Visit note: microplate gripper hand

The customer is a contract test laboratory. It runs Zymate laboratory arms in two shifts and pays for its own repairs. It needs an interchangeable gripper hand for microplates, which the arm collects from a parking stand and puts back about twice a day.

**Work**
- Plates are 127.76 x 85.48 mm. Boxes down to 65 mm wide must also be held. Either pair of sides may be gripped, with 5 mm free each side on approach.
- Sides may be 2 degrees out of parallel.
- Payload is 0.3 kg. The hand must keep hold when power is cut, and press no side with more than 25 N.
- Full travel takes 2 s at most. The gripped centre stays within 1 mm, whatever the width.
- The whole plate is held ahead of the hand's body, and the housing stays 20 mm above the grip line.

**Limits**
- 205 mm ahead of the wrist face, 140 mm wide when open, 105 mm high, 700 g.
- Indoors, wiped with alcohol; drips happen.

**Wrist, as it stands**
- Two 6.35 mm prongs, 12 mm long, at 25.4 mm centres. Each has a notch on top, 1.7 mm deep, whose far flank is 5.5 mm from the wrist face and slopes 10 degrees.
- A free recess, 26 mm across and 15 mm deep, centred 12.5 mm above the prong line.
- A DE-9 connector 32.6 mm above that line: 12 V at 0.4 A, open, close and a force voltage. The controller wants a position voltage back. There is no air.
- To release the hand, the arm presses its underside on the stand with 10 N.

**Business**
- 100 a year. Works cost about 650 euros, with no money for tooling.
- Worn pieces must be replaceable on the lab's bench with hand tools.
- We mill, turn, grind, print, and laser-cut and bend sheet in house; suppliers cast, mould, cut gears, wind springs, plate and build boards.

## Design

Directions: z runs from the wrist along the fingers, y is the jaws' travel, and +x is down.

## What the plate asks of the grip

Approach needs 85.5 + 2 x 5 = 95.5 mm between the pads, and the narrow boxes need 65 mm. I take 57 to 102 mm, a stroke of 22.5 mm per jaw. The controller can then stop 1 mm before each hard stop.

The plate weighs 0.3 x 9.81 = 2.9 N. With two rubbed sides and a cautious friction of 0.3, it needs 2.9 / (2 x 0.3) = 5 N. I double that for the arm's accelerations, so the aim is 10 N or more, and under 25 N.

Half a plate is 64 mm long. The grip lies 79.6 mm ahead of the hood's front edge, the foremost part of the body, so the whole plate clears it by 15.6 mm. The fingers drop the grip 51 mm below the guide's centre, which keeps the housing clear of neighbouring plates.

## Layouts weighed

| Choice | Taken | Rejected | Why it loses |
|---|---|---|---|
| Sides gripped | the 85.5 mm width | the 127.8 mm length | 137.8 mm opening plus two 12 mm fingers is 162 mm, over the 140 |
| Moving fingers | two, coupled | one against a fixed finger | the centre shifts (85.5 - 65) / 2 = 10 mm with width |
| Slides | plain, greased | ball carriages | without power only the gearhead's friction would hold the plate, so a brake would have to be paid for |
| Drive | pinion between two racks | left- and right-hand screw | the motor points into the wrist, so a screw across the hand needs a right-angle gear pair and its own bearings |
| Housing | milled acetal | milled aluminium | about 100 cm³ x 1.3 g/cm³ adds 130 g, a quarter of the hand's mass |
| Housing process | cut from stock | moulded | four moulds for 100 sets a year, with no tooling money |

## Torque to pad force

A catalogue gearmotor, 20 mm across, gives 0.35 N m at 25 rpm and 0.3 A. On a pinion of 5 mm pitch radius this is 0.35 / 0.005 = 70 N, or 35 N per rack; gear losses may leave 30 N. At 25 rpm the racks run at 13 mm/s, so full travel takes 1.7 s.

The pads sit 104 mm ahead of the slide and 51 mm below it, on a slider 24 mm long. A pad force F therefore loads the slide with 2F x (104 + 51) / 24 = 13F.

- At a friction of 0.12: 30 / (1 + 0.12 x 13) = 12 N at the pads.
- At 0.08: 35 / (1 + 0.08 x 13) = 17 N. I design for 18 N.

The same cocking holds the plate. Once friction exceeds 1/13, about 0.08, a push on the pads cannot move the slide. The gearhead's friction helps. That replaces a brake, but it has to be proved on the first hand.

## Slides that can be renewed

Each jaw's tongue passes through a slot in an aluminium guide and is keyed to a ground stainless slider. The slider runs between the guide's roof and a 2.5 mm keeper, both hard anodised. Play in height is 0.06 mm, so the pads rock 0.06 x 104 / 24 = 0.26 mm each way. The slot is 7.5 mm wide for a 6.4 mm tongue, so only the slider guides; the slot's ends are the stops.

The racks lie in a lane of the flange under the keeper. Each has a lug that reaches into its slider and only pushes and pulls.

## A hood against drips

The slots, the ends of the guide and of the racks' lane, and the trimmers' holes are open, and a drip from above would run in. A hood, a 3 mm plate on top of the flange, covers them all. The open jaws reach 63 mm to each side, and their screw heads stand 41.4 mm ahead of the flange's back edge; the hood reaches 66 and 45 mm. A groove under its rim keeps drips from creeping inward, so they fall at least 64.5 and 43.5 mm out, past the jaws. The jaws run 22.5 mm below the hood.

## Fingers that survive a knock

The grip twists the bracket where it leaves the jaw, a section of 4.8 x 5 mm. At 18 N the torque is 18 x 96 = 1,730 N mm, which with bending gives about 130 MPa. A 40 N knock at the fingertip gives about 340 MPa. That would yield 6061 (about 275 MPa) but not 7075 (about 500 MPa), so the brackets are 7075. The fingers are of the same alloy.

A rocker in each finger carries two rubber pads 31 mm apart. It swings 3 degrees each way, so both pads bear on a side that is out of parallel.

## Docking on the prongs

A bronze socket takes the prongs: a 6.4 mm round hole locates, and a slot 6.9 mm long forgives the pitch. A sprung stainless latch enters the notches up to 1.6 mm deep. Its 10 degree ramp draws the hand on to the wrist. Two legs stand out below, and the stand pushes them in; the 2.1 mm travel clears the prongs by 0.5 mm.

The motor's tail stands in the wrist's free recess under a cap, which shortens the housing. The cap is 25.4 mm across and 13.5 mm deep, so it fits the 26 x 15 mm recess.

## Wires and position

A conductive-plastic potentiometer reads the pinion through two 40-tooth gears. The stroke uses 258 of its 340 degrees, and the wiper's voltage goes back to the controller.

The board carries the motor bridge, a current limit set by the force voltage, a fuse and the trimmers. Six short cores run from the floating DE-9 plug to the board, two leads to the motor and three to the potentiometer. All end in keyed plugs at the board. No wire is fixed to body or floor, so these come off freely.

## Pieces and how they are made

At 100 a year nearly everything is cut from stock or bought. This keeps pockets open to a cutter and inside corners round.

| Piece | Material | Process |
|---|---|---|
| Flange, body, floor, back plate, hood | acetal | milled; brass inserts where screws go in |
| Guide, keeper | 6061 | milled, hard anodised |
| Slider (2) | stainless 303 | milled, both running faces ground |
| Jaw (2), rocker (2) | 6061 | milled, anodised |
| Bracket (2), finger (2) | 7075 | milled, anodised |
| Motor plate | 6061 | milled from 3 mm sheet |
| Prong socket | phosphor bronze | milled |
| Rack (2) | brass | milled, teeth cut |
| Pinion | stainless 303 | turned, hobbed |
| Sensor wheel, sensor gear | brass | turned, hobbed |
| Latch | stainless 304 | laser cut; holes and ramp milled |
| Latch spring (2) | stainless 304 | wound |
| Pad (4) | nitrile rubber | cut from sheet, bonded |
| Board | FR4 | etched and populated |

Bought: gearmotor, potentiometer, plugs, standoffs, inserts, dowels, and M2.5 screws throughout.

## Building and repairing it

1. Fit motor, potentiometer and gears to the motor plate, timed by two rig pins.
2. Offer the plate up under the flange on its dowels; nothing meshes in this move.
3. Lay the racks in from above, then lower the finished slide unit on to the dowels and lugs.
4. Hang the board and wrist plug, and slide the body over.
5. Screw back plate, latch, floor and prong socket together, and close the housing with this unit and four long screws.
6. Fit the fingers and the hood, and set the trimmers through the flange's roof with the hand docked; the driver goes in under the hood.

With the jaws open, four screws release the slide unit for new sliders or a new keeper.

## Verdict on each target

| Target | Verdict |
|---|---|
| 65 to 85.5 mm, 5 mm free each side | met: 59 to 100 mm with the 1 mm margin; 7 mm free, or 5.7 mm with a rocker tilted and all play taken up |
| Sides 2 degrees out | met: 3 degrees |
| 0.3 kg | grip met by calculation: 12 N against 10 N, accelerations included; the hold on the prongs is to be tested |
| Hold without power | to be tested with a 0.3 kg plate; if it slips, the drive needs a brake |
| 25 N on a side | to be tested; 17 N calculated, more if the grease runs below 0.08; above 25 N the force voltage must be set lower |
| 2 s travel | met: 1.7 s at rated speed |
| Centre within 1 mm | to be tested; slide play accounts for 0.4 mm |
| Plate ahead of body | met: 15.6 mm clear of the hood |
| Housing 20 mm above grip | met: 25 mm at the latch legs |
| 205 x 140 x 105 mm | met: 184 x 132 x 95 mm, hood included |
| 700 g | met: about 555 g, calculated |
| 12 V, 0.4 A | met in steady running: 3.7 W, 0.31 A; open for the surge on reversal, see below |
| Release at 10 N | to be tested; if the wedge sticks, its ramp must be polished or the springs softened |
| Two shifts | not shown: slide wear and gearmotor life must be worked out from the number of plates a day, still to be asked of the customer |
| Alcohol and drips | to be tested, both: the hood covers every opening named above and sheds drips 1.5 mm outside the open jaws, but it must be tried under drips before release. It doesn't keep out splashes from the side |
| Bench repair | to be tested on the first hand |
| 100 a year, no tooling | met: no moulds or dies, only simple jigs and rig pins |
| 650 euros | not costed; stock-cut pieces, a catalogue motor and no brake serve it, but every piece must be priced before release |

Still open:
- The plug lasts some hundreds of matings, so at two changes a day it needs replacing at least once a year. The customer has yet to say whether that will do.
- The jaw stops have no buffer and rely on the controller's 1 mm margin. The gears' load in a run on to a stop must be worked out; if it is too high, buffers must be added.
- The back plate's screw holes have only 2.5 mm of acetal beside them, and none at the face, where the countersinks meet the edge's chamfer. The chamfer must shrink there or the plate grow wider.
- The current limit does not cap the surge when a running motor is reversed; the bridge and the 0.4 A supply must be checked for it, or the controller must let the motor stop first.
- The gearmotor's sizes and ratings must be checked against its supplier's drawing before the first lot.

design.py (build123d, millimetres) builds the pieces and their assembly, and ends with product, the parts list, where each made piece names the folder of its shop programs. Its other words: bodies: what moves as one, the first standing still; joins: how the copies of a body hold; joints: a tree, each at 0 in the pose drawn; holds_by: the pair that keeps a setting, or hand, or load; stops: copies that meet at the end of a range; couples: gears, screws, belts and cables; springs: their two ends; cables: drawn only; order: each copy with the way it comes from, and how far; show: about six seconds of the product at work; stands: false if it is held, hung or bolted down; mounted: what a wall, door or bench holds; part_of: the larger machine; yearly: how many are made in a year; spec: the ratings, loads, sizes and flows of such a product; drives: what moves each axis; tools: tool points with their payload; tolerances: datums, sizes and fits that matter, by piece. Part 1 of 2:

FILE: design.py
"""Microplate hand: a servo gripper that docks on the wrist of a Zymate laboratory arm.

z runs from the wrist along the fingers, the jaws travel along y, and the fingers are dropped toward +x.
The guide is centred on the z axis, and the pinion turns about a line beside it.
"""

import math

from build123d import *


# Fasteners: all screws, standoffs and the panel nut go in with weak threadlocker; screws whose heads bear on acetal take 0.08 N m.
SCREW, SCREW_PITCH, SCREW_CORE = 2.5, 0.45, 2.05
CLOSE_HOLE, CLEAR_HOLE = 2.7, 2.9
SINK_D, SINK_FLUSH = 5.8, 0.1  # ISO 10642 M2.5, the head just under the face
THREAD_DEPTH, CORE_DEPTH = 7.5, 8.5  # blind tapped holes
INSERT_HOLE, INSERT_L, INSERT_HOLE_DEPTH = 3.5, 5, 6.5  # the catalogue's hole for M2.5 (d + 1); the insert's knurl is larger
PIN_D, PIN_L, PIN_SLIP, PIN_TIGHT, PIN_HOLE_DEPTH = 2.5, 6, 2.52, 2.485, 3.2
DOWEL_D, DOWEL_L, DOWEL_SLIP, DOWEL_TIGHT = 3, 26, 3.02, 2.98
LEAD_IN, REAM_RUNOUT, PLAY = 0.3, 0.6, 0.1

# Housing
BODY_X0, BODY_X1, HOUSING_W, BODY_H, BODY_R, FLOOR_T = -33, 19.5, 66, 29.2, 4, 4.8
BODY_X, BODY_L = (BODY_X0 + BODY_X1) / 2, BODY_X1 - BODY_X0
END_WALL, SIDE_WALL, CAVITY_R, SPIGOT_H = 4, 2.5, 10, 1.2
FLOOR_H = FLOOR_T + SPIGOT_H
BODY_SCREWS = [(x, sy * (HOUSING_W / 2 - BODY_R)) for x in (BODY_X0 + BODY_R, BODY_X1 - BODY_R) for sy in (-1, 1)]
BODY_BORE_D, BODY_BORE_DEPTH = 5, 3
FLANGE_X0, FLANGE_X1, FLANGE_H, FLANGE_R = -38, BODY_X1, 22, 1.5
ROOF_X, ROOF_ANGLE, LEAN_ANGLE = -25.5, 28, 6
TRIMMERS, TRIMMER_HOLE = [(-25.7, 4.4), (-25.7, -21)], 3.2  # in the roof: a driver reaches the trimmers while the hand is docked
KEY_HOLE = 2.5  # in the leaning side: a key reaches the pinion's set screw
SEAT_H = 16.5  # the guide's seat over the flange's underside
BACK_W, BACK_T, BACK_R, BACK_CHAMFER = 51, 6, 2, 1
BACK_ROW = 21.6  # screws and pins stand midway between the latch's pocket and the edge, in 2.5 of wall
BACK_SCREWS, SOCKET_SCREWS = ([(x, sy * BACK_ROW) for sy in (-1, 1)] for x in (-23, 7))
BACK_PINS = [(15, -BACK_ROW), (-8, BACK_ROW)]
BOSS_X, BOSS_D, BOSS_H = -3.5, 25.4, 13.5
BOSS_BORE, BOSS_FLOOR = 22.4, 1.8
HOOD_L, HOOD_W, HOOD_T, HOOD_R = 45, 132, 3, 4  # reaches 3 past the open jaws and past the heads of their screws
HOOD_DRIP = 1.5  # the groove under the hood's rim: its width, its depth and its distance from the edge
HOOD_SCREWS = [(8, sy * 20) for sy in (-1, 1)]  # height over the flange's underside, and y

# Wrist coupling: the arm's two prongs, 6.35 by 12 at 25.4 centres, and a DE-9 plug (IEC 60807-3). Each prong has a notch 1.7 deep,
# whose far flank lies 5.5 from the wrist face and slopes like the latch's ramp. The ramp wedges under it 0.3 short of the latch's
# stop, draws the back plate on to the wrist and locks itself. To let go, the arm presses the legs on the stand with 10 N.
PRONG_X, PRONG_Y, PRONG_HOLE, PRONG_CLEAR, PRONG_LEAD_IN = 9, 12.7, 6.4, 6.8, 0.5
PRONGS = [(PRONG_X, sy * PRONG_Y) for sy in (-1, 1)]
PRONG_SLOT = 6.9  # the far prong's hole takes 0.25 of error in the pitch each way
SOCKET_BAR, SOCKET_T, SOCKET_BOSS_D, SOCKET_BOSS_L = (11, 50, 2.5), 5, 10.5, FLOOR_H - PLAY
DSUB_X, DSUB_PITCH, DSUB_FLANGE = -23.6, 25, (12.5, 30.8, 0.8)
DSUB_WINDOW, FLOOR_WINDOW = (13.6, 32, 1.6), (14.6, 33, 2.6)
DSUB_SCREWS = [(DSUB_X, sy * DSUB_PITCH / 2) for sy in (-1, 1)]
DSUB_CONTACTS, DSUB_CUPS = [(1.42 if k % 2 else -1.42, 1.385 * k) for k in range(-4, 5)], 7.5
DSUB_FLOAT, FLOAT_NECK, FLOAT_D, FLOAT_RIM, FLOAT_L = 0.4, 3.4, 5.2, 0.4, 1.7  # the plug floats on its two bushes
LATCH_T, LEG_Y, LEG_W, LEG_OUT, LEG_R = 3, 8.3, 4, 6.3, 1
LATCH_X0, LATCH_X1, LATCH_W, LATCH_R = 5, 17, 35, 1.5  # the cross bar
LATCH_ARM_X, LATCH_ARM_W, LATCH_NOTCH = -1, 3.4, (10.3, 4.5, 9.5)
LATCH_HOLE, LATCH_TRAVEL, LATCH_PLAY = 7.4, 2.1, 0.25  # bites up to 1.6 into a prong, and clears it by 0.5 when pushed in
LATCH_HOLES = [(x + LATCH_TRAVEL, y) for x, y in PRONGS]
LATCH_HOLE_R = 1.5  # the corners beside each hole's straight edge, which spans the floor of a prong's notch
LATCH_LEAD_IN, RAMP_ANGLE, RAMP_L = 1.6, 10, 4.6  # a prong's tip pushes the latch aside on the lead-in, which runs out at the side
LATCH_POCKET, POCKET_R = 3.3, 1.3
SPRING_D, SPRING_WIRE, SPRING_L, SPRING_FREE, SPRING_COILS, SPRING_LANE = 2.4, 0.3, 14, 16.5, 16, 2.8
SPRING_Y = (LATCH_W - LATCH_ARM_W) / 2

# Guide and jaws: a ground slider under each jaw runs between guide and keeper, both hard anodised, and takes all of the finger's
# moments. Channel, sliders, racks and gears are greased with PTFE grease, NLGI 2. Slider and keeper unscrew when they are worn.
GUIDE_W, GUIDE_L = 35, 94
GUIDE_T, KEEPER_T = 7, 2.5
GUIDE_SCREWS, KEEPER_SCREWS = ([(sx * 13.5, sy * y) for sx in (-1, 1) for sy in (-1, 1)] for y in (13.5, 33.5))
GUIDE_BORE_D, GUIDE_BORE_DEPTH = 4.7, 2.7
SLOT_W, SLOT_Y0 = 7.5, 8.5
SLOT_Y1 = 44.5
SLOT_R = 1.1  # the slot's rounded corners
CHANNEL_W, CHANNEL_H = 22, 3.5
SLIDE_PLAY, SIDE_PLAY = 0.06, 0.09  # the coat takes 0.025 of the side play and none of the other; the pads rock 0.26 each way
SLIDER_W, SLIDER_T = CHANNEL_W - SIDE_PLAY, CHANNEL_H - SLIDE_PLAY
SLIDER_L, SLIDER_FRONT, SLIDER_R = 24, -8.2, 1
KEY_PLAY, GROOVE_DEPTH = 0.03, 1.5  # keyway for the tongue, cross groove for the rack's lug
DOWELS, DOWEL_HOLE_DEPTH = [(14, -6), (-14, 22)], 4.5
JAW_W, JAW_L, JAW_T, JAW_CUT, JAW_Y, JAW_GAP = 31, 32, 12.7, (6, 3.5), 30, 0.2
TONGUE_W, TONGUE_H = 6.4, 4.7
TONGUE_L, TONGUE_R, TONGUE_SCREWS = 13.5, 0.5, [(0, 4.4), (0, 10.6)]
HOLE_PITCH = 12.7

# Brackets, fingers and rockers
BAR_T = 5
BRACKET_L, BRACKET_FOOT, BRACKET_SHELF, BRACKET_STEPS = 69.5, 4.8, 6.4, (19.8, 35.3)
NECK_R = 1  # the grip twists the bracket's neck
BRACKET_X0, BRACKET_X1 = -JAW_W / 2, BRACKET_L - JAW_W / 2
JAW_SCREWS = [-HOLE_PITCH, 0, HOLE_PITCH]
JAW_PINS = [-HOLE_PITCH / 2, HOLE_PITCH / 2]
FINGER_L, FINGER_W, FINGER_TIP_R = 105.5, 6.4, 2
ROOT_W, ROOT_H, ROOT_R = 19, 6.4, 6.4
ROOT_X = BRACKET_X1 - ROOT_W / 2
ROOT_SCREWS = [-HOLE_PITCH / 2, HOLE_PITCH / 2]
ROOT_THREAD_DEPTH, ROOT_CORE_DEPTH = 6.4, 7.2
SHANK_X = (ROOT_W - FINGER_W) / 2
PIVOT_H, FINGER_SLOT = 85.7, (20.4, 3.2)
ROCKER_L, ROCKER_W, LUG_L = 39.5, 7, 13.5
ROCKER_GAP, ROCKER_T, LAND_H, PIVOT_SLIP, LUG_W = 1.05, 3, 1.5, 2.53, FINGER_SLOT[1] - 0.05
PAD_L, PAD_T, PAD_R = 8.5, 1.5, 0.5
PAD_Z = (ROCKER_L - PAD_L) / 2
LAND_Y = BAR_T / 2 + ROCKER_GAP + ROCKER_T + LAND_H

# Grip drive: the racks lie in the flange under the keeper, and only push and pull the sliders.
DRIVE_X = -2.5  # the motor's tail stands in the boss, and the far rack passes the guide's screws
DRIVE_AT = (DRIVE_X, 0)
MODULE, PRESSURE_ANGLE, BACKLASH, TOOTH_LEAD_IN = 0.5, 20, 0.03, 0.5
PINION_TEETH, SENSOR_TEETH = 20, 40
PITCH_R, TOOTH_PITCH = MODULE * PINION_TEETH / 2, math.pi * MODULE
SHAFT_D, SHAFT_FLAT, SHAFT_PLAY, SHAFT_CHAMFER = 4, 3.5, 0.02, 0.15
SHAFT_STOP, SET_SCREW_L = 3.5, 3  # each shaft ends on a step in its gear's bore
GEAR_FACE, GEAR_HUB_D, GEAR_HUB_L, GEAR_BORE_DEPTH, GEAR_SCREW_H = 3, 10, 4.5, 6.6, 5
WHEEL_BORE, WHEEL_OVER, WHEEL_SEAT_BAND = 6, 0.025, [-0.005, 0.005]  # tight in any H7 bore
PINION_HUB_D, PINION_HUB_L, PINION_FACE, PINION_BORE_DEPTH, PINION_SCREW_H = 8.6, 4.8, 4, 10.6, 5.6
JOURNAL_D, JOURNAL_L, STEADY_D = 5.8, 2.5, 6  # free in the keeper, which bears only when one finger takes the load alone
RACK_T, RACK_BACK, RACK_PLAY, RACK_R = 3.9, 7.7, 0.05, 1.6  # the back is measured from the pinion's axis
RACK_TAIL, RACK_HEAD = -35, (-2.8, HOUSING_W / 2 - JAW_Y, 2)  # the head's front and back, and its side toward the axis
RACK_LUG, RACK_LUG_X, RACK_LUG_Y, RACK_LUG_H, RACK_LUG_R = 3, -4, -1.2, 3.9, 0.5
RACK_GAPS = range(-2, 16)  # counted from the gap that faces the pinion's axis
LANE_W, LANE_H, LUG_SLOT_W = 2 * (RACK_BACK + RACK_PLAY), RACK_T + 2 * RACK_PLAY, RACK_LUG + 2 * PLAY
# Gearmotor: the catalogue size 20D x 46L, with a central 4 mm D shaft 18 long and two M2.5 holes 15 apart in line with it
GEARHEAD_D, GEARHEAD_L, MOTOR_FLATS, MOTOR_L, MOTOR_SHAFT_L = 20, 21, 15.4, 25, 18
PILOT_D, PILOT_H, PILOT_HOLE = 6.97, 1, 7
MOTOR_PITCH, MOTOR_THREAD_DEPTH, MOTOR_TAG = 15, 4, (2, 1.5, 2)
MOTOR_HOLES, MOTOR_TAGS = [(sx * MOTOR_PITCH / 2, 0) for sx in (-1, 1)], (2, -2)
MOTOR_SCREWS = [(DRIVE_X + x, y) for x, y in MOTOR_HOLES]
POT_AT = (DRIVE_X, -MODULE * SENSOR_TEETH)
POT_D, POT_L, POT_BUSH_D, POT_BUSH_L, POT_PITCH, POT_SHAFT_L, POT_HOLE = 13, 12, 7, 6.5, 0.75, 14, 7.05
POT_PEG_R, POT_PEG_D, POT_PEG_H, POT_PEG_HOLE, POT_TAGS = 5.5, 1.5, 1.5, 1.55, (-2.5, 0, 2.5)
TIMING_R, TIMING_HOLE = 7.2, 2  # two rig pins stand in the motor plate and through both sensor gears while these are fixed
TIMING_HOLES = [(DRIVE_X, -TIMING_R), (DRIVE_X, POT_AT[1] + TIMING_R)]
NUT_AF, NUT_T = 10, 2
GEAR_POCKET, HUB_WAY, PINION_WAY = (22.4, 7.8), 11, 12  # diameter and depth
PLATE_T = 3

# Board and plugs
STANDOFFS = [*DSUB_SCREWS, (12.3, 11)]  # they also hold the motor plate; the first two carry the wrist plug's posts
STANDOFF, POST, STANDOFF_AF, STANDOFF_THREAD = (8, 8), (25, 6), 4.5, 6  # lengths of body and stud
BOARD_T = 1.6
BOARD_OUTLINE = [(-29.8, -28.3, 9.3), (-10.3, -28.3, 1), (-10.3, -9, 1), (-13.6, -4.6, 1), (-13.6, 4.6, 1), (-7.1, 11.1, 1),
                 (2.1, 11.1, 1), (6.7, 6.5, 1), (16.3, 6.5, 1), (16.3, 28.3, 9.3), (-29.8, 28.3, 9.3)]
PH_PITCH, PH_END, PH_BACK, PH_W, PH_H, PH_WALL, PH_FLOOR, PH_MATED = 2, 1.95, 1.7, 4.5, 6, 0.5, 1.2, 8  # JST PH
PH_PIN, PH_HOLE, PH_TAIL, PH_GRIP = 0.5, 0.75, 3.4, 0.06
HEADERS = {"J1": (6, (-8, 24.3), 0), "J2": (2, (-18.5, -3), 90), "J3": (3, (-15.5, -21), 90)}  # ways, middle, turn
WIRE_D = 1  # 26 AWG

# Heights
BACK_Z = BOSS_H
FLOOR_Z = BACK_Z + BACK_T
BODY_Z = FLOOR_Z + FLOOR_T
FLANGE_Z = BODY_Z + BODY_H
KEEPER_Z = FLANGE_Z + SEAT_H
GUIDE_Z = KEEPER_Z + KEEPER_T
JAW_Z = GUIDE_Z + GUIDE_T + JAW_GAP
FINGER_Z = JAW_Z + JAW_T
PIVOT_Z = FINGER_Z + PIVOT_H
SLIDER_Z = GUIDE_Z + SLIDE_PLAY / 2
KEY_FLOOR = JAW_Z - TONGUE_H - SLIDER_Z
RACK_Z = KEEPER_Z - RACK_PLAY - RACK_T
PLATE_Z = FLANGE_Z - PLATE_T
PINION_Z = PLATE_Z + MOTOR_SHAFT_L - PINION_BORE_DEPTH
GEAR_Z = PLATE_Z + POT_SHAFT_L - GEAR_BORE_DEPTH
KEY_HOLE_H = PINION_Z + PINION_SCREW_H - FLANGE_Z
BOARD_Z = PLATE_Z - STANDOFF[0]
POST_Z = BOARD_Z - BOARD_T - POST[0]
DSUB_Z = POST_Z - (FLOAT_L - DSUB_FLANGE[2]) / 2
LATCH_Z = FLOOR_Z - LATCH_POCKET
FINGER_Y = JAW_Y + JAW_L - BAR_T / 2
PIVOT_X = ROOT_X + SHANK_X

# Travels
OPEN, SHUT = JAW_Y + TONGUE_L - SLOT_Y1, JAW_Y - SLOT_Y0
MM_PER_DEGREE = math.radians(PITCH_R)
PAD_GAP = 2 * (FINGER_Y - LAND_Y - PAD_T)
ROCK_TIP, ROCK_HEEL = -3.3, 3  # until one end of the rocker meets the finger, whose tip is rounded
PLATE_WIDTH = 85.5  # ANSI/SLAS 1 microplate
LUG_SLOT_L, LUG_SLOT_Y = SHUT - OPEN + RACK_LUG + LUG_SLOT_W, JAW_Y + RACK_LUG_Y - (OPEN + SHUT) / 2
LUG_SLOTS = [(DRIVE_X + sy * RACK_LUG_X, sy * LUG_SLOT_Y) for sy in (-1, 1)]
# The wiper is in the middle of its 340 degrees when the shaft's flat faces the peg, which is at half stroke: 41 are spare at each end.
FLAT_ANGLE = 180 / SENSOR_TEETH
PEG_ANGLE = round(FLAT_ANGLE - (OPEN + SHUT) / 2 / MM_PER_DEGREE)
POT_PEG = (POT_AT[0] + POT_PEG_R * math.cos(math.radians(PEG_ANGLE)), POT_AT[1] + POT_PEG_R * math.sin(math.radians(PEG_ANGLE)))
GEAR_TIMING = (TIMING_R * math.sin(math.radians(FLAT_ANGLE)), TIMING_R * math.cos(math.radians(FLAT_ANGLE)))

ON_FLOOR = (Align.CENTER, Align.CENTER, Align.MIN)
HANGING = (Align.CENTER, Align.CENTER, Align.MAX)


def above(z, points):
    """Places for holes that go down from height z."""
    return [Location((x, y, z)) for x, y in points]


def below(z, points):
    """Places for holes that go up from height z."""
    return [Location((x, y, z), (180, 0, 0)) for x, y in points]


def seat_hole(d, depth):
    """A hole with a lead-in chamfer."""
    CounterSinkHole(d / 2, d / 2 + LEAD_IN, depth, 90)


def tapped_hole(thread_depth, core_depth):
    """A blind M2.5 hole."""
    Hole(SCREW / 2, thread_depth)
    Hole(SCREW_CORE / 2, core_depth)


def pin_hole():
    """A blind, reamed hole that a pin slips into."""
    seat_hole(PIN_SLIP, PIN_HOLE_DEPTH)
    Hole(PIN_D / 2 - 0.05, PIN_HOLE_DEPTH + REAM_RUNOUT)


def outline(corners):
    """A face from corners (x, y, radius)."""
    with BuildSketch() as sketch:
        Polygon(*[c[:2] for c in corners])
        for x, y, radius in corners:
            if radius:
                fillet(sketch.vertices().sort_by_distance((x, y, 0))[0], radius)
    return sketch.sketch


def both_sides(corners):
    """The corners of an outline that is symmetric about the x axis, from those of its +y half."""
    return corners + [(x, -y, radius) for x, y, radius in reversed(corners)]


def body_outline():
    with BuildSketch() as sketch:
        with Locations((BODY_X, 0)):
            RectangleRounded(BODY_L, HOUSING_W, BODY_R)
    return sketch.sketch


def cavity_outline(inset=0):
    """The room in the body; the corners stay full for the screws."""
    with BuildSketch() as sketch:
        with Locations((BODY_X, 0)):
            RectangleRounded(BODY_L - 2 * (SIDE_WALL + inset), HOUSING_W - 2 * (END_WALL + inset), CAVITY_R - inset)
    return sketch.sketch


def socket_outline():
    """The prong socket's bar, scalloped for the motor."""
    with BuildSketch() as sketch:
        with Locations((PRONG_X, 0)):
            RectangleRounded(*SOCKET_BAR)
        with Locations((BOSS_X, 0)):
            Circle(BOSS_BORE / 2, mode=Mode.SUBTRACT)
    return sketch.sketch


def latch_outline():
    tip, side, leg0, leg1 = BODY_X1 + LEG_OUT, LATCH_W / 2, LEG_Y - LEG_W / 2, LEG_Y + LEG_W / 2
    notch_x, notch_floor, notch_mouth = LATCH_NOTCH
    return outline(both_sides([
        (LATCH_X1, leg0, 0.5), (tip, leg0, LEG_R), (tip, leg1, LEG_R), (LATCH_X1, leg1, 0.5), (LATCH_X1, side, LATCH_R),
        (LATCH_ARM_X, side, 0.5), (LATCH_ARM_X, side - LATCH_ARM_W, 0.5), (LATCH_X0, side - LATCH_ARM_W, 0.5),
        (LATCH_X0, notch_mouth, 1), (notch_x, notch_floor, 1)]))


def latch_hole_outline():
    """Round toward the legs; toward the springs it has the straight edge that enters a prong's notch."""
    half = LATCH_HOLE / 2
    with BuildSketch() as sketch:
        with BuildLine():
            FilletPolyline((0, half), (-half, half), (-half, -half), (0, -half), radius=LATCH_HOLE_R)
            ThreePointArc((0, -half), (half, 0), (0, half))
        make_face()
    return sketch.sketch


def latch_pocket_outline():
    """The latch's room over its whole travel, with the slots for its legs and the lanes for its springs."""
    out, side, arm = BODY_X1 + LEG_OUT, LATCH_W / 2 + LATCH_PLAY, LATCH_W / 2 - LATCH_ARM_W - LATCH_PLAY
    leg0, leg1 = LEG_Y - LEG_W / 2 - LATCH_PLAY, LEG_Y + LEG_W / 2 + LATCH_PLAY
    stop, arm_end, seat = LATCH_X0 - LATCH_TRAVEL, LATCH_ARM_X - LATCH_TRAVEL - POCKET_R, LATCH_ARM_X - SPRING_L
    lane0, lane1 = SPRING_Y - SPRING_LANE / 2, SPRING_Y + SPRING_LANE / 2
    return outline(both_sides([
        (LATCH_X1, leg0, 0.6), (out, leg0, 0), (out, leg1, 0), (LATCH_X1, leg1, 0.6), (LATCH_X1, side, POCKET_R),
        (arm_end, side, POCKET_R), (arm_end - 3, lane1, 0), (seat, lane1, POCKET_R), (seat, lane0, POCKET_R),
        (arm_end - 3, lane0, 0), (arm_end, arm, POCKET_R), (stop, arm, 0.6), (stop, 10.5, 0), (BOSS_X, 5, 0)]))


def gear_outline(teeth):
    """An involute spur gear with a tooth on +x."""
    pitch_r, alpha = MODULE * teeth / 2, math.radians(PRESSURE_ANGLE)
    base_r, tip_r, root_r = pitch_r * math.cos(alpha), pitch_r + MODULE, pitch_r - 1.25 * MODULE

    def flank(r, side, flare=0):
        roll = math.acos(min(base_r / r, 1))
        half = (TOOTH_PITCH / 2 - BACKLASH) / (2 * pitch_r) + math.tan(alpha) - alpha - math.tan(roll) + roll + flare / r
        return r * math.cos(half), side * r * math.sin(half)

    form_r, blend = max(base_r, root_r + 0.4 * MODULE), 0.3 * MODULE
    with BuildSketch() as tooth:
        with BuildLine():
            for side in (-1, 1):
                foot = flank(root_r, side, blend)
                ThreePointArc(flank(form_r, side), flank(pitch_r, side), flank(tip_r, side))
                ThreePointArc(foot, flank(root_r + 0.5 * blend, side, 0.35 * blend), flank(form_r, side))
                Line(foot, (root_r / 2, 0))
            ThreePointArc(flank(tip_r, -1), (tip_r, 0), flank(tip_r, 1))
        make_face()
    with BuildSketch() as gear:
        Circle(root_r)
        with PolarLocations(0, teeth):
            add(tooth.sketch)
    return gear.sketch


def tooth_lead_in(teeth, z, way):
    """Bevels the ends of a gear's teeth at height z; way is 1 on its upper face and -1 on its lower one."""
    tip_r, size = MODULE * (teeth + 2) / 2, TOOTH_LEAD_IN
    with BuildSketch(Plane.XZ) as bevel:
        Polygon(*[(tip_r - 2 * size, z + way * size), (tip_r + size, z - 2 * way * size), (tip_r + size, z + way * size)][::way])
    revolve(bevel.sketch, Axis.Z, mode=Mode.SUBTRACT)


def shaft_seat(depth, screw_h, hub_d):
    """A bore from z = 0 up to the step that stops the shaft, and a tapped hole toward +x for the screw on its flat."""
    Hole(SHAFT_STOP / 2)
    with Locations(below(0, [(0, 0)])):
        seat_hole(SHAFT_D, depth)
    with Locations(Location((hub_d / 2, 0, screw_h), (0, 90, 0))):
        Cylinder(SCREW / 2, hub_d / 2, align=HANGING, mode=Mode.SUBTRACT)


def header_pins(name):
    """Where a header's pins stand on the board, seen from its parts' side, pin 1 first."""
    ways, (x, y), turn = HEADERS[name]
    steps = [(k - (ways - 1) / 2) * PH_PITCH for k in range(ways)]
    return [(x + s * math.cos(math.radians(turn)), -y + s * math.sin(math.radians(turn))) for s in steps]


# ---------------------------------------------------------------- housing

def make_back_plate():
    """The face that meets the wrist, with the cap over the motor's tail and the latch's pocket."""
    with BuildPart() as plate:
        with BuildSketch():
            with Locations((BODY_X, 0)):
                RectangleRounded(BODY_L, BACK_W, BACK_R)
        extrude(amount=BACK_T)
        chamfer(plate.edges().group_by(Axis.Z)[0], BACK_CHAMFER)
        with Locations((BOSS_X, 0)):
            Cylinder(BOSS_D / 2, BOSS_H, align=HANGING)
        chamfer(plate.edges().group_by(Axis.Z)[0], LEAD_IN)
        with Locations((BOSS_X, 0, BOSS_FLOOR - BOSS_H)):
            Cylinder(BOSS_BORE / 2, BOSS_H + BACK_T, align=ON_FLOOR, mode=Mode.SUBTRACT)
        with BuildSketch(Plane.XY.offset(BACK_T)):
            add(latch_pocket_outline())
        extrude(amount=-LATCH_POCKET, mode=Mode.SUBTRACT)
        with BuildSketch():
            with Locations((DSUB_X, 0)):
                RectangleRounded(*DSUB_WINDOW)
        extrude(amount=BACK_T, mode=Mode.SUBTRACT)
        with Locations(below(0, PRONGS)):
            CounterSinkHole(PRONG_CLEAR / 2, PRONG_CLEAR / 2 + PRONG_LEAD_IN, BACK_T, 90)
        with Locations(below(0, BACK_SCREWS + SOCKET_SCREWS)):
            CounterSinkHole(CLOSE_HOLE / 2, SINK_D / 2, BACK_T, 90)
        with Locations(above(BACK_T, BACK_PINS)):
            pin_hole()
    return plate.part


def make_floor():
    """Closes the body on a spigot, covers the latch and carries the prong socket."""
    with BuildPart() as floor:
        extrude(body_outline(), FLOOR_T)
        extrude(cavity_outline(PLAY), FLOOR_H)
        chamfer(floor.edges().group_by(Axis.Z)[-1], LEAD_IN)
        with BuildSketch():
            with Locations((BOSS_X, 0)):
                Circle(BOSS_BORE / 2)
            with Locations((DSUB_X, 0)):
                RectangleRounded(*FLOOR_WINDOW)
        extrude(amount=FLOOR_H, mode=Mode.SUBTRACT)
        with Locations(above(FLOOR_H, PRONGS)):
            seat_hole(SOCKET_BOSS_D + PLAY, FLOOR_H)
        with Locations(SOCKET_SCREWS):
            Hole(CLOSE_HOLE / 2)
        with Locations(below(0, BACK_SCREWS)):
            seat_hole(INSERT_HOLE, FLOOR_H)
        with Locations(below(0, BACK_PINS)):
            pin_hole()
        with Locations(below(0, BODY_SCREWS)):
            CounterBoreHole(CLEAR_HOLE / 2, BODY_BORE_D / 2, BODY_BORE_DEPTH, FLOOR_H)
    return floor.part


def make_prong_socket():
    """Two bushes on one bar: the round one locates the hand on the arm, the slotted one clocks it."""
    near, far = PRONGS
    with BuildPart() as socket:
        extrude(socket_outline(), SOCKET_T)
        with Locations(PRONGS):
            Cylinder(SOCKET_BOSS_D / 2, SOCKET_BOSS_L, align=HANGING)
        chamfer(socket.edges().group_by(Axis.Z)[0], LEAD_IN)
        with BuildSketch():
            with Locations(near):
                Circle(PRONG_HOLE / 2)
            with Locations(far):
                SlotOverall(PRONG_SLOT, PRONG_HOLE, rotation=90)
        extrude(amount=SOCKET_BOSS_L, both=True, mode=Mode.SUBTRACT)
        chamfer([edge for end in socket.faces().group_by(Axis.Z)[0] for edge in end.inner_wires()[0].edges()], PRONG_LEAD_IN)
        with Locations(SOCKET_SCREWS):
            Hole(SCREW / 2)
    return socket.part


def make_body():
    """The sleeve round the motor and the board. No wire is fixed to it, so it goes on last."""
    with BuildPart() as body:
        extrude(body_outline(), BODY_H)
        extrude(cavity_outline(), BODY_H, mode=Mode.SUBTRACT)
        ends = body.faces().sort_by(Axis.Z)
        chamfer([edge for end in (ends[0], ends[-1]) for edge in end.inner_wires()[0].edges()], LEAD_IN)
        with Locations(BODY_SCREWS):
            Hole(CLEAR_HOLE / 2)
    return body.part


def make_flange():
    """The nose of the housing: the guide's seat and the racks' lane in front, the sensor gears' room behind."""
    with BuildPart() as flange:
        with BuildSketch():
            with Locations(((FLANGE_X0 + FLANGE_X1) / 2, 0)):
                Rectangle(FLANGE_X1 - FLANGE_X0, HOUSING_W)
            fillet(vertices().group_by(Axis.X)[0], FLANGE_R)
        extrude(amount=FLANGE_H)
        with BuildSketch(Plane.XZ):
            with Locations(Location((ROOF_X, FLANGE_H), ROOF_ANGLE)):
                Rectangle(HOUSING_W, FLANGE_H, align=(Align.MAX, Align.MIN))
            with Locations(Location((FLANGE_X1, 0), LEAN_ANGLE)):
                Rectangle(FLANGE_H, HOUSING_W, align=Align.MIN)
            with Locations((-GUIDE_W / 2 - PLAY, SEAT_H)):
                Rectangle(HOUSING_W, FLANGE_H, align=Align.MIN)
        extrude(amount=HOUSING_W, both=True, mode=Mode.SUBTRACT)
        with Locations((DRIVE_X, 0, SEAT_H)):
            Box(LANE_W, HOUSING_W, LANE_H, align=HANGING, mode=Mode.SUBTRACT)
        chamfer(flange.edges().filter_by(Axis.Y).filter_by_position(Axis.Z, SEAT_H, SEAT_H).sort_by(Axis.X)[1:3], LEAD_IN)
        with Locations(below(0, [DRIVE_AT, POT_AT])):
            Hole(GEAR_POCKET[0] / 2, GEAR_POCKET[1])
        with Locations(POT_AT):
            Hole(HUB_WAY / 2)
        with Locations(DRIVE_AT):
            Hole(PINION_WAY / 2)
        with Locations(TRIMMERS):
            Hole(TRIMMER_HOLE / 2)
        with Locations(Location((FLANGE_X1, 0, KEY_HOLE_H), (0, 90, 0))):
            Cylinder(KEY_HOLE / 2, FLANGE_X1 - DRIVE_X, align=HANGING, mode=Mode.SUBTRACT)
        with Locations(below(0, BODY_SCREWS + STANDOFFS) + above(SEAT_H, GUIDE_SCREWS)):
            seat_hole(INSERT_HOLE, INSERT_HOLE_DEPTH)
        with Locations(below(0, DOWELS)):
            seat_hole(DOWEL_SLIP, SEAT_H)
        with Locations([Location((FLANGE_X0, y, h), (0, -90, 0)) for h, y in HOOD_SCREWS]):
            seat_hole(INSERT_HOLE, INSERT_HOLE_DEPTH)
    return flange.part


def make_hood():
    """Keeps drips off guide, racks and trimmers. It lies on the flange's top, with x along the fingers and z up."""
    with BuildPart() as hood:
        with BuildSketch():
            with Locations((HOOD_L / 2, 0)):
                RectangleRounded(HOOD_L, HOOD_W, HOOD_R)
        extrude(amount=HOOD_T)
        with BuildSketch():
            with Locations((HOOD_L / 2, 0)):
                for inset, mode in ((HOOD_DRIP, Mode.ADD), (2 * HOOD_DRIP, Mode.SUBTRACT)):
                    RectangleRounded(HOOD_L - 2 * inset, HOOD_W - 2 * inset, HOOD_R - inset, mode=mode)
        extrude(amount=HOOD_DRIP, mode=Mode.SUBTRACT)
        with Locations(above(HOOD_T, HOOD_SCREWS)):
            CounterSinkHole(CLOSE_HOLE / 2, SINK_D / 2, HOOD_T, 90)
    return hood.part


def make_motor_plate():
    """Carries gearmotor, potentiometer and the dowels that pilot flange and guide; its rim is the body's pilot."""
    with BuildPart() as plate:
        extrude(cavity_outline(PLAY), PLATE_T)
        chamfer(plate.edges().group_by(Axis.Z)[0], LEAD_IN)
        with Locations(below(0, [DRIVE_AT])):
            seat_hole(PILOT_HOLE, PLATE_T)
        with Locations(below(0, [POT_AT])):
            seat_hole(POT_HOLE, PLATE_T)
        with Locations(POT_PEG):
            Hole(POT_PEG_HOLE / 2)
        with Locations(TIMING_HOLES):
            Hole(TIMING_HOLE / 2)
        with Locations(above(PLATE_T, MOTOR_SCREWS)):
            CounterSinkHole(CLOSE_HOLE / 2, SINK_D / 2, PLATE_T, 90)
        with Locations(above(PLATE_T, DOWELS)):
            seat_hole(DOWEL_TIGHT, PLATE_T)
        with Locations(STANDOFFS):
            Hole(CLOSE_HOLE / 2)
        with Locations(TRIMMERS):
            Hole(TRIMMER_HOLE / 2)
    return plate.part


def make_latch():
    """The ramped, straight edges of its two holes wedge in the prongs' notches; the parking stand pushes its legs in."""
    with BuildPart() as latch:
        with BuildSketch():
            Rectangle(2 * LATCH_W, 2 * LATCH_W)
            with Locations(LATCH_HOLES):
                add(latch_hole_outline(), mode=Mode.SUBTRACT)
        extrude(amount=LATCH_T)
        chamfer([edge for rim in latch.faces().sort_by(Axis.Z)[0].inner_wires() for edge in rim.edges()], LATCH_LEAD_IN)
        extrude(latch_outline(), LATCH_T, dir=(0, 0, 1), mode=Mode.INTERSECT)
        with BuildSketch(Plane.XZ):
            with Locations(Location((LATCH_X0, LATCH_T), -RAMP_ANGLE)):
                Rectangle(RAMP_L, LATCH_T, align=Align.MIN)
        extrude(amount=LATCH_W, both=True, mode=Mode.SUBTRACT)
    return latch.part


def make_latch_spring():
    with BuildPart() as spring:
        with BuildSketch():
            Circle(SPRING_D / 2)
            Circle(SPRING_D / 2 - SPRING_WIRE, mode=Mode.SUBTRACT)
        extrude(amount=SPRING_L)
    return spring.part


# ---------------------------------------------------------------- guide, jaws and fingers

def make_guide():
    """The sliders run under its roof; the slot ends stop the jaws."""
    with BuildPart() as guide:
        Box(GUIDE_W, GUIDE_L, GUIDE_T, align=ON_FLOOR)
        Box(CHANNEL_W, GUIDE_L, CHANNEL_H, align=ON_FLOOR, mode=Mode.SUBTRACT)
        chamfer(guide.edges().group_by(Axis.Z)[0].filter_by(Axis.Y).sort_by(Axis.X)[1:3], LEAD_IN)
        with BuildSketch():
            with GridLocations(0, SLOT_Y0 + SLOT_Y1, 1, 2):
                RectangleRounded(SLOT_W, SLOT_Y1 - SLOT_Y0, SLOT_R)
        extrude(amount=GUIDE_T, mode=Mode.SUBTRACT)
        with Locations(above(GUIDE_T, GUIDE_SCREWS)):
            CounterBoreHole(CLOSE_HOLE / 2, GUIDE_BORE_D / 2, GUIDE_BORE_DEPTH, GUIDE_T)
        with Locations(above(GUIDE_T, KEEPER_SCREWS)):
            seat_hole(SCREW, GUIDE_T)
        with Locations(below(0, DOWELS)):
            seat_hole(DOWEL_SLIP, DOWEL_HOLE_DEPTH)
            Hole(DOWEL_D / 2 - 0.1, DOWEL_HOLE_DEPTH + REAM_RUNOUT)
    return guide.part


def make_keeper():
    """The sliders' floor over the guide's whole length, and the racks' cover."""
    with BuildPart() as keeper:
        with BuildSketch():
            Rectangle(GUIDE_W, GUIDE_L)
            with Locations(LUG_SLOTS):
                SlotOverall(LUG_SLOT_L, LUG_SLOT_W, rotation=90, mode=Mode.SUBTRACT)
        extrude(amount=KEEPER_T)
        with Locations(GUIDE_SCREWS):
            Hole(CLOSE_HOLE / 2)
        with Locations(below(0, KEEPER_SCREWS)):
            CounterSinkHole(CLOSE_HOLE / 2, SINK_D / 2, KEEPER_T, 90)
        with Locations(below(0, DOWELS)):
            seat_hole(DOWEL_SLIP, KEEPER_T)
        with Locations(below(0, [DRIVE_AT])):
            seat_hole(STEADY_D, KEEPER_T)
    return keeper.part


def make_slider():
    """Keyed and screwed under the jaw's tongue; the rack's lug drives it by the cross groove."""
    with BuildPart() as slider:
        with BuildSketch():
            with Locations((0, SLIDER_FRONT + SLIDER_L / 2)):
                RectangleRounded(SLIDER_W, SLIDER_L, SLIDER_R)
        extrude(amount=SLIDER_T)
        with Locations((0, 0, KEY_FLOOR)):
            Box(TONGUE_W + KEY_PLAY, GUIDE_L, SLIDER_T, align=ON_FLOOR, mode=Mode.SUBTRACT)
        with Locations((0, RACK_LUG_Y)):
            Box(GUIDE_W, RACK_LUG + KEY_PLAY, GROOVE_DEPTH, align=ON_FLOOR, mode=Mode.SUBTRACT)
        chamfer(slider.edges().group_by(Axis.Z)[0].filter_by(Axis.X).sort_by(Axis.Y)[1:3], LEAD_IN)
        with Locations(below(0, TONGUE_SCREWS)):
            CounterSinkHole(CLOSE_HOLE / 2, SINK_D / 2, SLIDER_T, 90)
    return slider.part


def rack_outline():
    front, back, side = RACK_HEAD
    tips = MODULE - PITCH_R
    return outline([(-RACK_BACK, RACK_TAIL, 1), (tips, RACK_TAIL, 0.5), (tips, front, RACK_R), (-side, front, 0.5), (-side, back, 1), (-RACK_BACK, back, 1)])


def make_rack():
    """A toothed bar with a head, whose lug reaches through the keeper into the slider."""
    slope, gap = math.tan(math.radians(PRESSURE_ANGLE)), (TOOTH_PITCH / 2 + BACKLASH) / 2
    with BuildPart() as rack:
        with BuildSketch():
            add(rack_outline())
        extrude(amount=RACK_T)
        chamfer(rack.edges().group_by(Axis.Z)[0], LEAD_IN)
        with BuildSketch(Plane.XY.offset(RACK_T)):
            with Locations((RACK_LUG_X, RACK_LUG_Y)):
                RectangleRounded(RACK_LUG, RACK_LUG, RACK_LUG_R)
        extrude(amount=RACK_LUG_H)
        chamfer(rack.edges().group_by(Axis.Z)[-1], LEAD_IN)
        with BuildSketch():
            with Locations([(-PITCH_R, k * TOOTH_PITCH - JAW_Y) for k in RACK_GAPS]):
                Polygon(*[(s * h, t * (gap + s * h * slope)) for s, h, t in
                          ((-1, 1.25 * MODULE, -1), (1, MODULE, -1), (1, MODULE, 1), (-1, 1.25 * MODULE, 1))])
        extrude(amount=RACK_T, mode=Mode.SUBTRACT)
    return rack.part


def jaw_outline():
    side, (cut_x, cut_y) = JAW_W / 2, JAW_CUT
    return outline([(side - cut_x, 0, 0), (side, cut_y, 0), (side, JAW_L, 0), (-side, JAW_L, 0), (-side, cut_y, 0), (cut_x - side, 0, 0)])


def make_jaw():
    """Its tongue goes through the guide's slot; the rebate at its outer end takes the bracket."""
    row = JAW_L - BAR_T / 2
    with BuildPart() as jaw:
        extrude(jaw_outline(), JAW_T)
        with BuildSketch():
            with Locations((0, TONGUE_L / 2)):
                RectangleRounded(TONGUE_W, TONGUE_L, TONGUE_R)
        extrude(amount=-TONGUE_H)
        chamfer(jaw.edges().group_by(Axis.Z)[0], LEAD_IN)
        with Locations((0, JAW_L - BAR_T - PLAY)):
            Box(JAW_W, 2 * BAR_T, BRACKET_FOOT, align=(Align.CENTER, Align.MIN, Align.MIN), mode=Mode.SUBTRACT)
        with Locations([(x, row) for x in JAW_SCREWS]):
            Hole(CLOSE_HOLE / 2)
        with Locations(below(BRACKET_FOOT, [(x, row) for x in JAW_PINS])):
            pin_hole()
        with Locations(below(-TONGUE_H, TONGUE_SCREWS)):
            tapped_hole(THREAD_DEPTH, CORE_DEPTH)
    return jaw.part


def make_bracket():
    """Drops the finger below the housing."""
    up, down = BRACKET_STEPS
    with BuildPart() as bracket:
        with BuildSketch(Plane.XZ):
            Polygon((BRACKET_X0, 0), (down, 0), (down, JAW_T - BRACKET_SHELF), (BRACKET_X1, JAW_T - BRACKET_SHELF),
                    (BRACKET_X1, JAW_T), (up, JAW_T), (up, BRACKET_FOOT), (BRACKET_X0, BRACKET_FOOT))
            fillet(vertices().sort_by_distance((up, BRACKET_FOOT, 0))[0], NECK_R)
        extrude(amount=BAR_T / 2, both=True)
        with Locations([(x, 0) for x in JAW_SCREWS]):
            Hole(SCREW / 2)
        with Locations([(ROOT_X + x, 0) for x in ROOT_SCREWS]):
            Hole(CLOSE_HOLE / 2)
        with Locations(above(BRACKET_FOOT, [(x, 0) for x in JAW_PINS])):
            seat_hole(PIN_SLIP, BRACKET_FOOT)
        with Locations(above(JAW_T, [(ROOT_X, 0)])):
            seat_hole(PIN_SLIP, BRACKET_SHELF)
    return bracket.part


def finger_outline():
    side, shank = ROOT_W / 2, ROOT_W / 2 - FINGER_W
    return outline([(-side, 0, 0), (side, 0, 0), (side, FINGER_L, 0), (shank, FINGER_L, 0),
                    (shank, ROOT_H + ROOT_W - FINGER_W, ROOT_R), (-side, ROOT_H, 0)])


def make_finger():
    with BuildPart() as finger:
        with BuildSketch(Plane.XZ):
            add(finger_outline())
            with Locations((SHANK_X, PIVOT_H)):
                SlotOverall(*FINGER_SLOT, rotation=90, mode=Mode.SUBTRACT)
        extrude(amount=BAR_T / 2, both=True)
        fillet(finger.edges().group_by(Axis.Z)[-1].filter_by(Axis.X), FINGER_TIP_R)
        with Locations(below(0, [(x, 0) for x in ROOT_SCREWS])):
            tapped_hole(ROOT_THREAD_DEPTH, ROOT_CORE_DEPTH)
        with Locations(below(0, [(0, 0)])):
            seat_hole(PIN_SLIP, PIN_HOLE_DEPTH + REAM_RUNOUT)
        with Locations(Location((ROOT_W / 2, 0, PIVOT_H), (0, 90, 0))):
            seat_hole(PIVOT_SLIP, FINGER_W)
    return finger.part


def make_rocker():
    """Swings on its lug in the finger's slot, so that both pads bear on the plate. The pivot is the x axis."""
    back, end, land = -BAR_T / 2 - ROCKER_GAP, ROCKER_L / 2, ROCKER_L / 2 - PAD_L
    with BuildPart() as rocker:
        with BuildSketch(Plane.YZ):
            Polygon((back, -end), (back, end), (-LAND_Y, end), (-LAND_Y, land), (back - ROCKER_T, land - LAND_H),
                    (back - ROCKER_T, LAND_H - land), (-LAND_Y, -land), (-LAND_Y, -end))
        extrude(amount=ROCKER_W / 2, both=True)
        with Locations((0, back, 0)):
            Box(LUG_W, BAR_T + ROCKER_GAP, LUG_L, align=(Align.CENTER, Align.MIN, Align.CENTER))
        chamfer(rocker.edges().group_by(Axis.Y)[-1].filter_by(Axis.Z), LEAD_IN)
        with Locations(Location((LUG_W / 2, 0, 0), (0, 90, 0))):
            seat_hole(PIN_TIGHT, LUG_W)
    return rocker.part


def make_pad():
    with BuildPart() as pad:
        with BuildSketch():
            RectangleRounded(ROCKER_W, PAD_L, PAD_R)
        extrude(amount=PAD_T)
    return pad.part


# ---------------------------------------------------------------- gears and board

def make_pinion():
    """From the motor outward: the sensor wheel's seat, the hub with its set screw, the teeth and the journal."""
    foot = GEAR_FACE + PINION_HUB_L
    with BuildPart() as pinion:
        Cylinder((WHEEL_BORE + WHEEL_OVER) / 2, GEAR_FACE, align=ON_FLOOR)
        with Locations((0, 0, GEAR_FACE)):
            Cylinder(PINION_HUB_D / 2, PINION_HUB_L, align=ON_FLOOR)
        with BuildSketch(Plane.XY.offset(foot)):
            add(gear_outline(PINION_TEETH))
        extrude(amount=PINION_FACE)
        tooth_lead_in(PINION_TEETH, foot + PINION_FACE, 1)
        with Locations((0, 0, foot + PINION_FACE)):
            Cylinder(JOURNAL_D / 2, JOURNAL_L, align=ON_FLOOR)
        ends = pinion.edges().group_by(Axis.Z)
        chamfer(ends[0] + ends[-1], LEAD_IN)
        shaft_seat(PINION_BORE_DEPTH, PINION_SCREW_H, PINION_HUB_D)
    return pinion.part


def make_sensor_wheel():
    """Pressed on the pinion up to its hub, the timing hole a quarter turn from the set screw."""
    with BuildPart() as wheel:
        extrude(gear_outline(SENSOR_TEETH), GEAR_FACE)
        with Locations((0, 0, GEAR_FACE)):
            seat_hole(WHEEL_BORE, GEAR_FACE)
        with Locations((0, -TIMING_R)):
            Hole(TIMING_HOLE / 2)
    return wheel.part


def make_sensor_gear():
    """On the potentiometer's shaft."""
    with BuildPart() as gear:
        extrude(gear_outline(SENSOR_TEETH), GEAR_FACE)
        tooth_lead_in(SENSOR_TEETH, 0, -1)
        with Locations((0, 0, GEAR_FACE)):
            Cylinder(GEAR_HUB_D / 2, GEAR_HUB_L, align=ON_FLOOR)
        shaft_seat(GEAR_BORE_DEPTH, GEAR_SCREW_H, GEAR_HUB_D)
        with Locations(GEAR_TIMING):
            Hole(TIMING_HOLE / 2)
    return gear.part


def make_board():
    """The bare board, parts' side up; it hangs turned over about x."""
    with BuildPart() as board:
        with BuildSketch():
            add(outline([(x, -y, radius) for x, y, radius in reversed(BOARD_OUTLINE)]))
            with Locations([(x, -y) for x, y in STANDOFFS]):
                Circle(CLOSE_HOLE / 2, mode=Mode.SUBTRACT)
            with Locations([pin for name in HEADERS for pin in header_pins(name)]):
                Circle(PH_HOLE / 2, mode=Mode.SUBTRACT)
        extrude(amount=BOARD_T)
    return board.part


# ---------------------------------------------------------------- bought parts

def hex_socket(z, across, depth):
    with BuildSketch(Plane.XY.offset(z)) as socket:
        RegularPolygon(across / 2, 6, major_radius=False)
    extrude(socket.sketch, -depth, mode=Mode.SUBTRACT)


def make_cap_screw(length):
    """ISO 4762 M2.5."""
    with BuildPart() as screw:
        Cylinder(2.25, 2.5, align=ON_FLOOR)
        Cylinder(SCREW / 2, length, align=HANGING)
        ends = screw.edges().group_by(Axis.Z)
        chamfer(ends[0] + ends[-1], 0.25)
        hex_socket(2.5, 2, 1.4)
    return screw.part


def make_countersunk_screw(d, length):
    """ISO 10642."""
    with BuildPart() as screw:
        Cone(d / 2, 1.12 * d, 0.62 * d, align=HANGING)
        Cylinder(d / 2, length, align=HANGING)
        chamfer(screw.edges().group_by(Axis.Z)[0], 0.1 * d)
        hex_socket(0, d - 1, 0.44 * d)
    return screw.part


def make_set_screw(d, length):
    """ISO 4026."""
    with BuildPart() as screw:
        Cylinder(d / 2, length, align=HANGING)
        chamfer(screw.edges().group_by(Axis.Z)[0], 0.12 * d)
        hex_socket(0, d / 2, 0.6 * d)
    return screw.part


def make_dowel(d, length):
    """ISO 2338."""
    with BuildPart() as dowel:
        Cylinder(d / 2, length, align=ON_FLOOR)
        chamfer(dowel.edges().filter_by(GeomType.CIRCLE), 0.1 * d)
    return dowel.part


def make_insert():
    with BuildPart() as insert:
        Cylinder(INSERT_HOLE / 2, INSERT_L, align=HANGING)
        Hole(SCREW / 2)
    return insert.part


def make_standoff(length, stud):
    """A hexagon standoff, male and female; the origin is on the shoulder at its stud."""
    with BuildPart() as standoff:
        with BuildSketch():
            RegularPolygon(STANDOFF_AF / 2, 6, major_radius=False)
        extrude(amount=length)
        Cylinder(SCREW / 2, stud, align=HANGING)
        chamfer(standoff.edges().group_by(Axis.Z)[0], 0.1 * SCREW)
        with Locations((0, 0, length)):
            Hole(SCREW / 2, STANDOFF_THREAD)
    return standoff.part


def make_gearmotor():
    """Spur gearhead and flatted motor; the origin is where the shaft leaves the mounting face."""
    tail = -GEARHEAD_L - MOTOR_L
    with BuildPart() as case:
        Cylinder(PILOT_D / 2, PILOT_H, align=ON_FLOOR)
        Cylinder(GEARHEAD_D / 2, GEARHEAD_L, align=HANGING)
        with BuildSketch(Plane.XY.offset(tail)):
            Circle(GEARHEAD_D / 2)
            Rectangle(MOTOR_FLATS, 2 * GEARHEAD_D, mode=Mode.INTERSECT)
        extrude(amount=MOTOR_L)
        with Locations((0, 0, tail)):
            Cylinder(3, 1.7, align=HANGING)  # rear bearing
        with Locations([(-MOTOR_FLATS / 2, y, tail) for y in MOTOR_TAGS]):
            Box(*MOTOR_TAG, align=(Align.MAX, Align.CENTER, Align.MIN))
        Hole(SHAFT_D / 2, 6)
        with Locations(MOTOR_HOLES):
            Hole(SCREW / 2, MOTOR_THREAD_DEPTH)
    return case.part


def make_flatted_shaft(inside, length, flat_from):
    """The output shaft of the gearmotor or the potentiometer, its flat toward +x."""
    with BuildPart() as shaft:
        with Locations((0, 0, -inside)):
            Cylinder((SHAFT_D - SHAFT_PLAY) / 2, inside + length, align=ON_FLOOR)
        chamfer(shaft.edges().group_by(Axis.Z)[-1], SHAFT_CHAMFER)
        with Locations((SHAFT_FLAT - SHAFT_D / 2, 0, flat_from)):
            Box(SHAFT_D, SHAFT_D, length, align=(Align.MIN, Align.CENTER, Align.MIN), mode=Mode.SUBTRACT)
    return shaft.part


def make_potentiometer():
    """The peg on +x keeps its case from turning."""
    with BuildPart() as case:
        Cylinder(POT_D / 2, POT_L, align=HANGING)
        Cylinder(POT_BUSH_D / 2, POT_BUSH_L, align=ON_FLOOR)
        Hole(SHAFT_D / 2, POT_BUSH_L)
        with Locations((POT_PEG_R, 0)):
            Cylinder(POT_PEG_D / 2, POT_PEG_H, align=ON_FLOOR)
        with Locations([(x, 0, -POT_L) for x in POT_TAGS]):
            Cylinder(0.6, 3, align=HANGING)  # terminals
    return case.part


def make_panel_nut():
    with BuildPart() as nut:
        with BuildSketch():
            RegularPolygon(NUT_AF / 2, 6, major_radius=False)
            Circle(POT_BUSH_D / 2, mode=Mode.SUBTRACT)
        extrude(amount=NUT_T)
    return nut.part


def make_wrist_plug():
    """DE-9 plug with solder cups; the origin is on the flange's back, the shell points to -z."""
    wide, long, thick = DSUB_FLANGE
    with BuildPart() as plug:
        with BuildSketch():
            RectangleRounded(wide, long, 1)
            with GridLocations(0, DSUB_PITCH, 1, 2):
                Circle(FLOAT_NECK / 2 + DSUB_FLOAT, mode=Mode.SUBTRACT)
        extrude(amount=-thick)
        with BuildSketch(Plane.XY.offset(-thick)):
            add(outline(both_sides([(4.6, 7.7, 2.6), (-4.6, 9.3, 2.6)])))
            add(outline(both_sides([(4.2, 7.35, 2.2), (-4.2, 8.85, 2.2)])), mode=Mode.SUBTRACT)
        extrude(amount=-6)
        with BuildSketch():
            add(outline(both_sides([(5.35, 8.2, 2.6), (-5.35, 10, 2.6)])))
        extrude(amount=4.5)
        with Locations(above(0, DSUB_CONTACTS)):
            Cylinder(0.5, 6, align=HANGING)
            Cylinder(0.75, DSUB_CUPS, align=ON_FLOOR)
    return plug.part

def make_float_bush():
    """Comes riveted loosely in the wrist plug's flange; the screw clamps the bush, and the flange floats."""
    with BuildPart() as bush:
        Cylinder(FLOAT_NECK / 2, FLOAT_L, align=HANGING)
        with Locations((0, 0, 0), (0, 0, FLOAT_RIM - FLOAT_L)):
            Cylinder(FLOAT_D / 2, FLOAT_RIM, align=HANGING)
        Hole(CLOSE_HOLE / 2)
    return bush.part


def make_header(ways):
    """JST PH top-entry header, with the notch for its plug's key."""
    length, y = (ways - 1) * PH_PITCH + 2 * PH_END, PH_BACK - PH_W / 2
    with BuildPart() as header:
        with Locations((0, y)):
            Box(length, PH_W, PH_H, align=ON_FLOOR)
        with Locations((0, y, PH_FLOOR)):
            Box(length - 2 * PH_WALL, PH_W - 2 * PH_WALL, PH_H, align=ON_FLOOR, mode=Mode.SUBTRACT)
        with Locations((0, PH_BACK, PH_FLOOR)):
            Box(length - 2 * PH_END - 1, 2 * PH_WALL, PH_H, align=ON_FLOOR, mode=Mode.SUBTRACT)
        with Locations((0, 0, -PH_TAIL)), GridLocations(PH_PITCH, 0, ways, 1):
            Box(PH_PIN, PH_PIN, PH_TAIL + PH_H - 1, align=ON_FLOOR)
    return header.part


def make_plug(ways):
    """JST PH crimp housing, as it sits in its header."""
    length, y = (ways - 1) * PH_PITCH + 2 * PH_END, PH_BACK - PH_W / 2
    with BuildPart() as plug:
        with Locations((0, y, PH_FLOOR)):
            Box(length - 2 * PH_WALL, PH_W - 2 * PH_WALL + PH_GRIP, PH_H - PH_FLOOR, align=ON_FLOOR)
        with Locations((0, PH_BACK - PH_WALL, PH_FLOOR)):
            Box(length - 2 * PH_END - 1.2, 2 * PH_WALL, PH_H - PH_FLOOR, align=ON_FLOOR)
        with Locations((0, y, PH_H)):
            Box(length, PH_W, PH_MATED - PH_H, align=ON_FLOOR)
        with GridLocations(PH_PITCH, 0, ways, 1):
            Box(PH_PIN, PH_PIN, PH_H, align=ON_FLOOR, mode=Mode.SUBTRACT)
    return plug.part


# ---------------------------------------------------------------- places

SIDES = (-1, 1)  # the near jaw, then the far one
JAWS = [Location((0, side * JAW_Y, 0), (0, 0, 90 - 90 * side)) for side in SIDES]
RACKS = [Location((DRIVE_X, 0, RACK_Z)) * place for place in JAWS]
BRACKETS = [Location((0, side * FINGER_Y, JAW_Z)) for side in SIDES]
ROCKERS = [Location((PIVOT_X, side * FINGER_Y, PIVOT_Z), (0, 0, 90 - 90 * side)) for side in SIDES]
ALONG_X = Rot(0, 90, 0)
MOTOR, PINION = Location((*DRIVE_AT, PLATE_Z)), Location((*DRIVE_AT, PINION_Z))
POT = Location((*POT_AT, PLATE_Z), (0, 0, PEG_ANGLE))
POT_SHAFT, POT_GEAR = (Location((*POT_AT, z), (0, 0, FLAT_ANGLE)) for z in (PLATE_Z, GEAR_Z))
BOARD = Location((0, 0, BOARD_Z), (180, 0, 0))
HOOD = Location((FLANGE_X0, 0, FLANGE_Z), (0, -90, 0))
SOCKETS = {name: BOARD * Location((x, -y, BOARD_T), (0, 0, turn)) for name, (_, (x, y), turn) in HEADERS.items()}
SET_SCREW_X = SHAFT_FLAT - SHAFT_D / 2 + SET_SCREW_L

if __name__ == "__main__":
    rack, slider, jaw, bracket, finger = make_rack(), make_slider(), make_jaw(), make_bracket(), make_finger()
    rocker, pad, latch_spring = make_rocker(), make_pad(), make_latch_spring()
    screw_6, screw_12, screw_35 = (make_cap_screw(length) for length in (6, 12, 35))
    sunk_6, sunk_8, sunk_10, sunk_16 = (make_countersunk_screw(SCREW, length) for length in (6, 8, 10, 16))
    set_screw = make_set_screw(SCREW, SET_SCREW_L)
    pin, dowel = make_dowel(PIN_D, PIN_L), make_dowel(DOWEL_D, DOWEL_L)
    insert, standoff, post, float_bush = make_insert(), make_standoff(*STANDOFF), make_standoff(*POST), make_float_bush()
    assembly = Compound(children=[
        Location((0, 0, FLANGE_Z)) * make_flange(),  # Flange-1
        Location((0, 0, BODY_Z)) * make_body(),  # Body-1
        Location((0, 0, FLOOR_Z)) * make_floor(),  # Floor-1
        Location((0, 0, BACK_Z)) * make_back_plate(),  # Back plate-1
        Location((0, 0, FLOOR_Z + FLOOR_H)) * make_prong_socket(),  # Prong socket-1
        Location((0, 0, GUIDE_Z)) * make_guide(),  # Guide-1
        Location((0, 0, KEEPER_Z)) * make_keeper(),  # Keeper-1
        HOOD * make_hood(),  # Hood-1
        *[place * insert for place in above(KEEPER_Z, GUIDE_SCREWS) + below(FLANGE_Z, STANDOFFS + BODY_SCREWS)],  # Insert
        *[place * insert for place in below(FLOOR_Z, BACK_SCREWS)],  # Insert
        *[HOOD * place * insert for place in above(0, HOOD_SCREWS)],  # Insert
        *[place * dowel for place in above(PLATE_Z, DOWELS)],  # Dowel
        *[place * screw_12 for place in above(GUIDE_Z + GUIDE_T - GUIDE_BORE_DEPTH, GUIDE_SCREWS)],  # Guide screw
        *[place * sunk_8 for place in below(KEEPER_Z + SINK_FLUSH, KEEPER_SCREWS)],  # Keeper screw
        *[HOOD * place * sunk_8 for place in above(HOOD_T - SINK_FLUSH, HOOD_SCREWS)],  # Hood screw
        *[place * screw_35 for place in below(FLOOR_Z + BODY_BORE_DEPTH, BODY_SCREWS)],  # Body screw
        *[place * sunk_10 for place in below(BACK_Z + SINK_FLUSH, BACK_SCREWS)],  # Back screw
        *[place * sunk_16 for place in below(BACK_Z + SINK_FLUSH, SOCKET_SCREWS)],  # Socket screw
        *[place * pin for place in above(FLOOR_Z - PIN_L / 2, BACK_PINS)],  # Back pin
        Location((0, 0, LATCH_Z)) * make_latch(),  # Latch-1
        *[Location((LATCH_ARM_X - SPRING_L, side * SPRING_Y, LATCH_Z + LATCH_T / 2)) * ALONG_X * latch_spring for side in SIDES],  # Latch spring
        Location((DSUB_X, 0, DSUB_Z)) * make_wrist_plug(),  # Wrist plug-1
        *[place * float_bush for place in above(POST_Z, DSUB_SCREWS)],  # Float bush
        *[place * screw_6 for place in below(POST_Z - FLOAT_L, DSUB_SCREWS)],  # Plug screw
        Location((0, 0, PLATE_Z)) * make_motor_plate(),  # Motor plate-1
        MOTOR * make_gearmotor(),  # Gearmotor-1
        MOTOR * make_flatted_shaft(6, MOTOR_SHAFT_L, PILOT_H + 1),  # Motor shaft-1
        *[place * sunk_6 for place in above(FLANGE_Z - SINK_FLUSH, MOTOR_SCREWS)],  # Motor screw
        POT * make_potentiometer(),  # Potentiometer-1
        POT_SHAFT * make_flatted_shaft(POT_BUSH_L, POT_SHAFT_L, POT_BUSH_L + 1),  # Potentiometer shaft-1
        Location((*POT_AT, FLANGE_Z)) * make_panel_nut(),  # Panel nut-1
        POT_GEAR * make_sensor_gear(),  # Sensor gear-1
        POT_GEAR * Location((SET_SCREW_X, 0, GEAR_SCREW_H)) * ALONG_X * set_screw,  # Gear screw-1
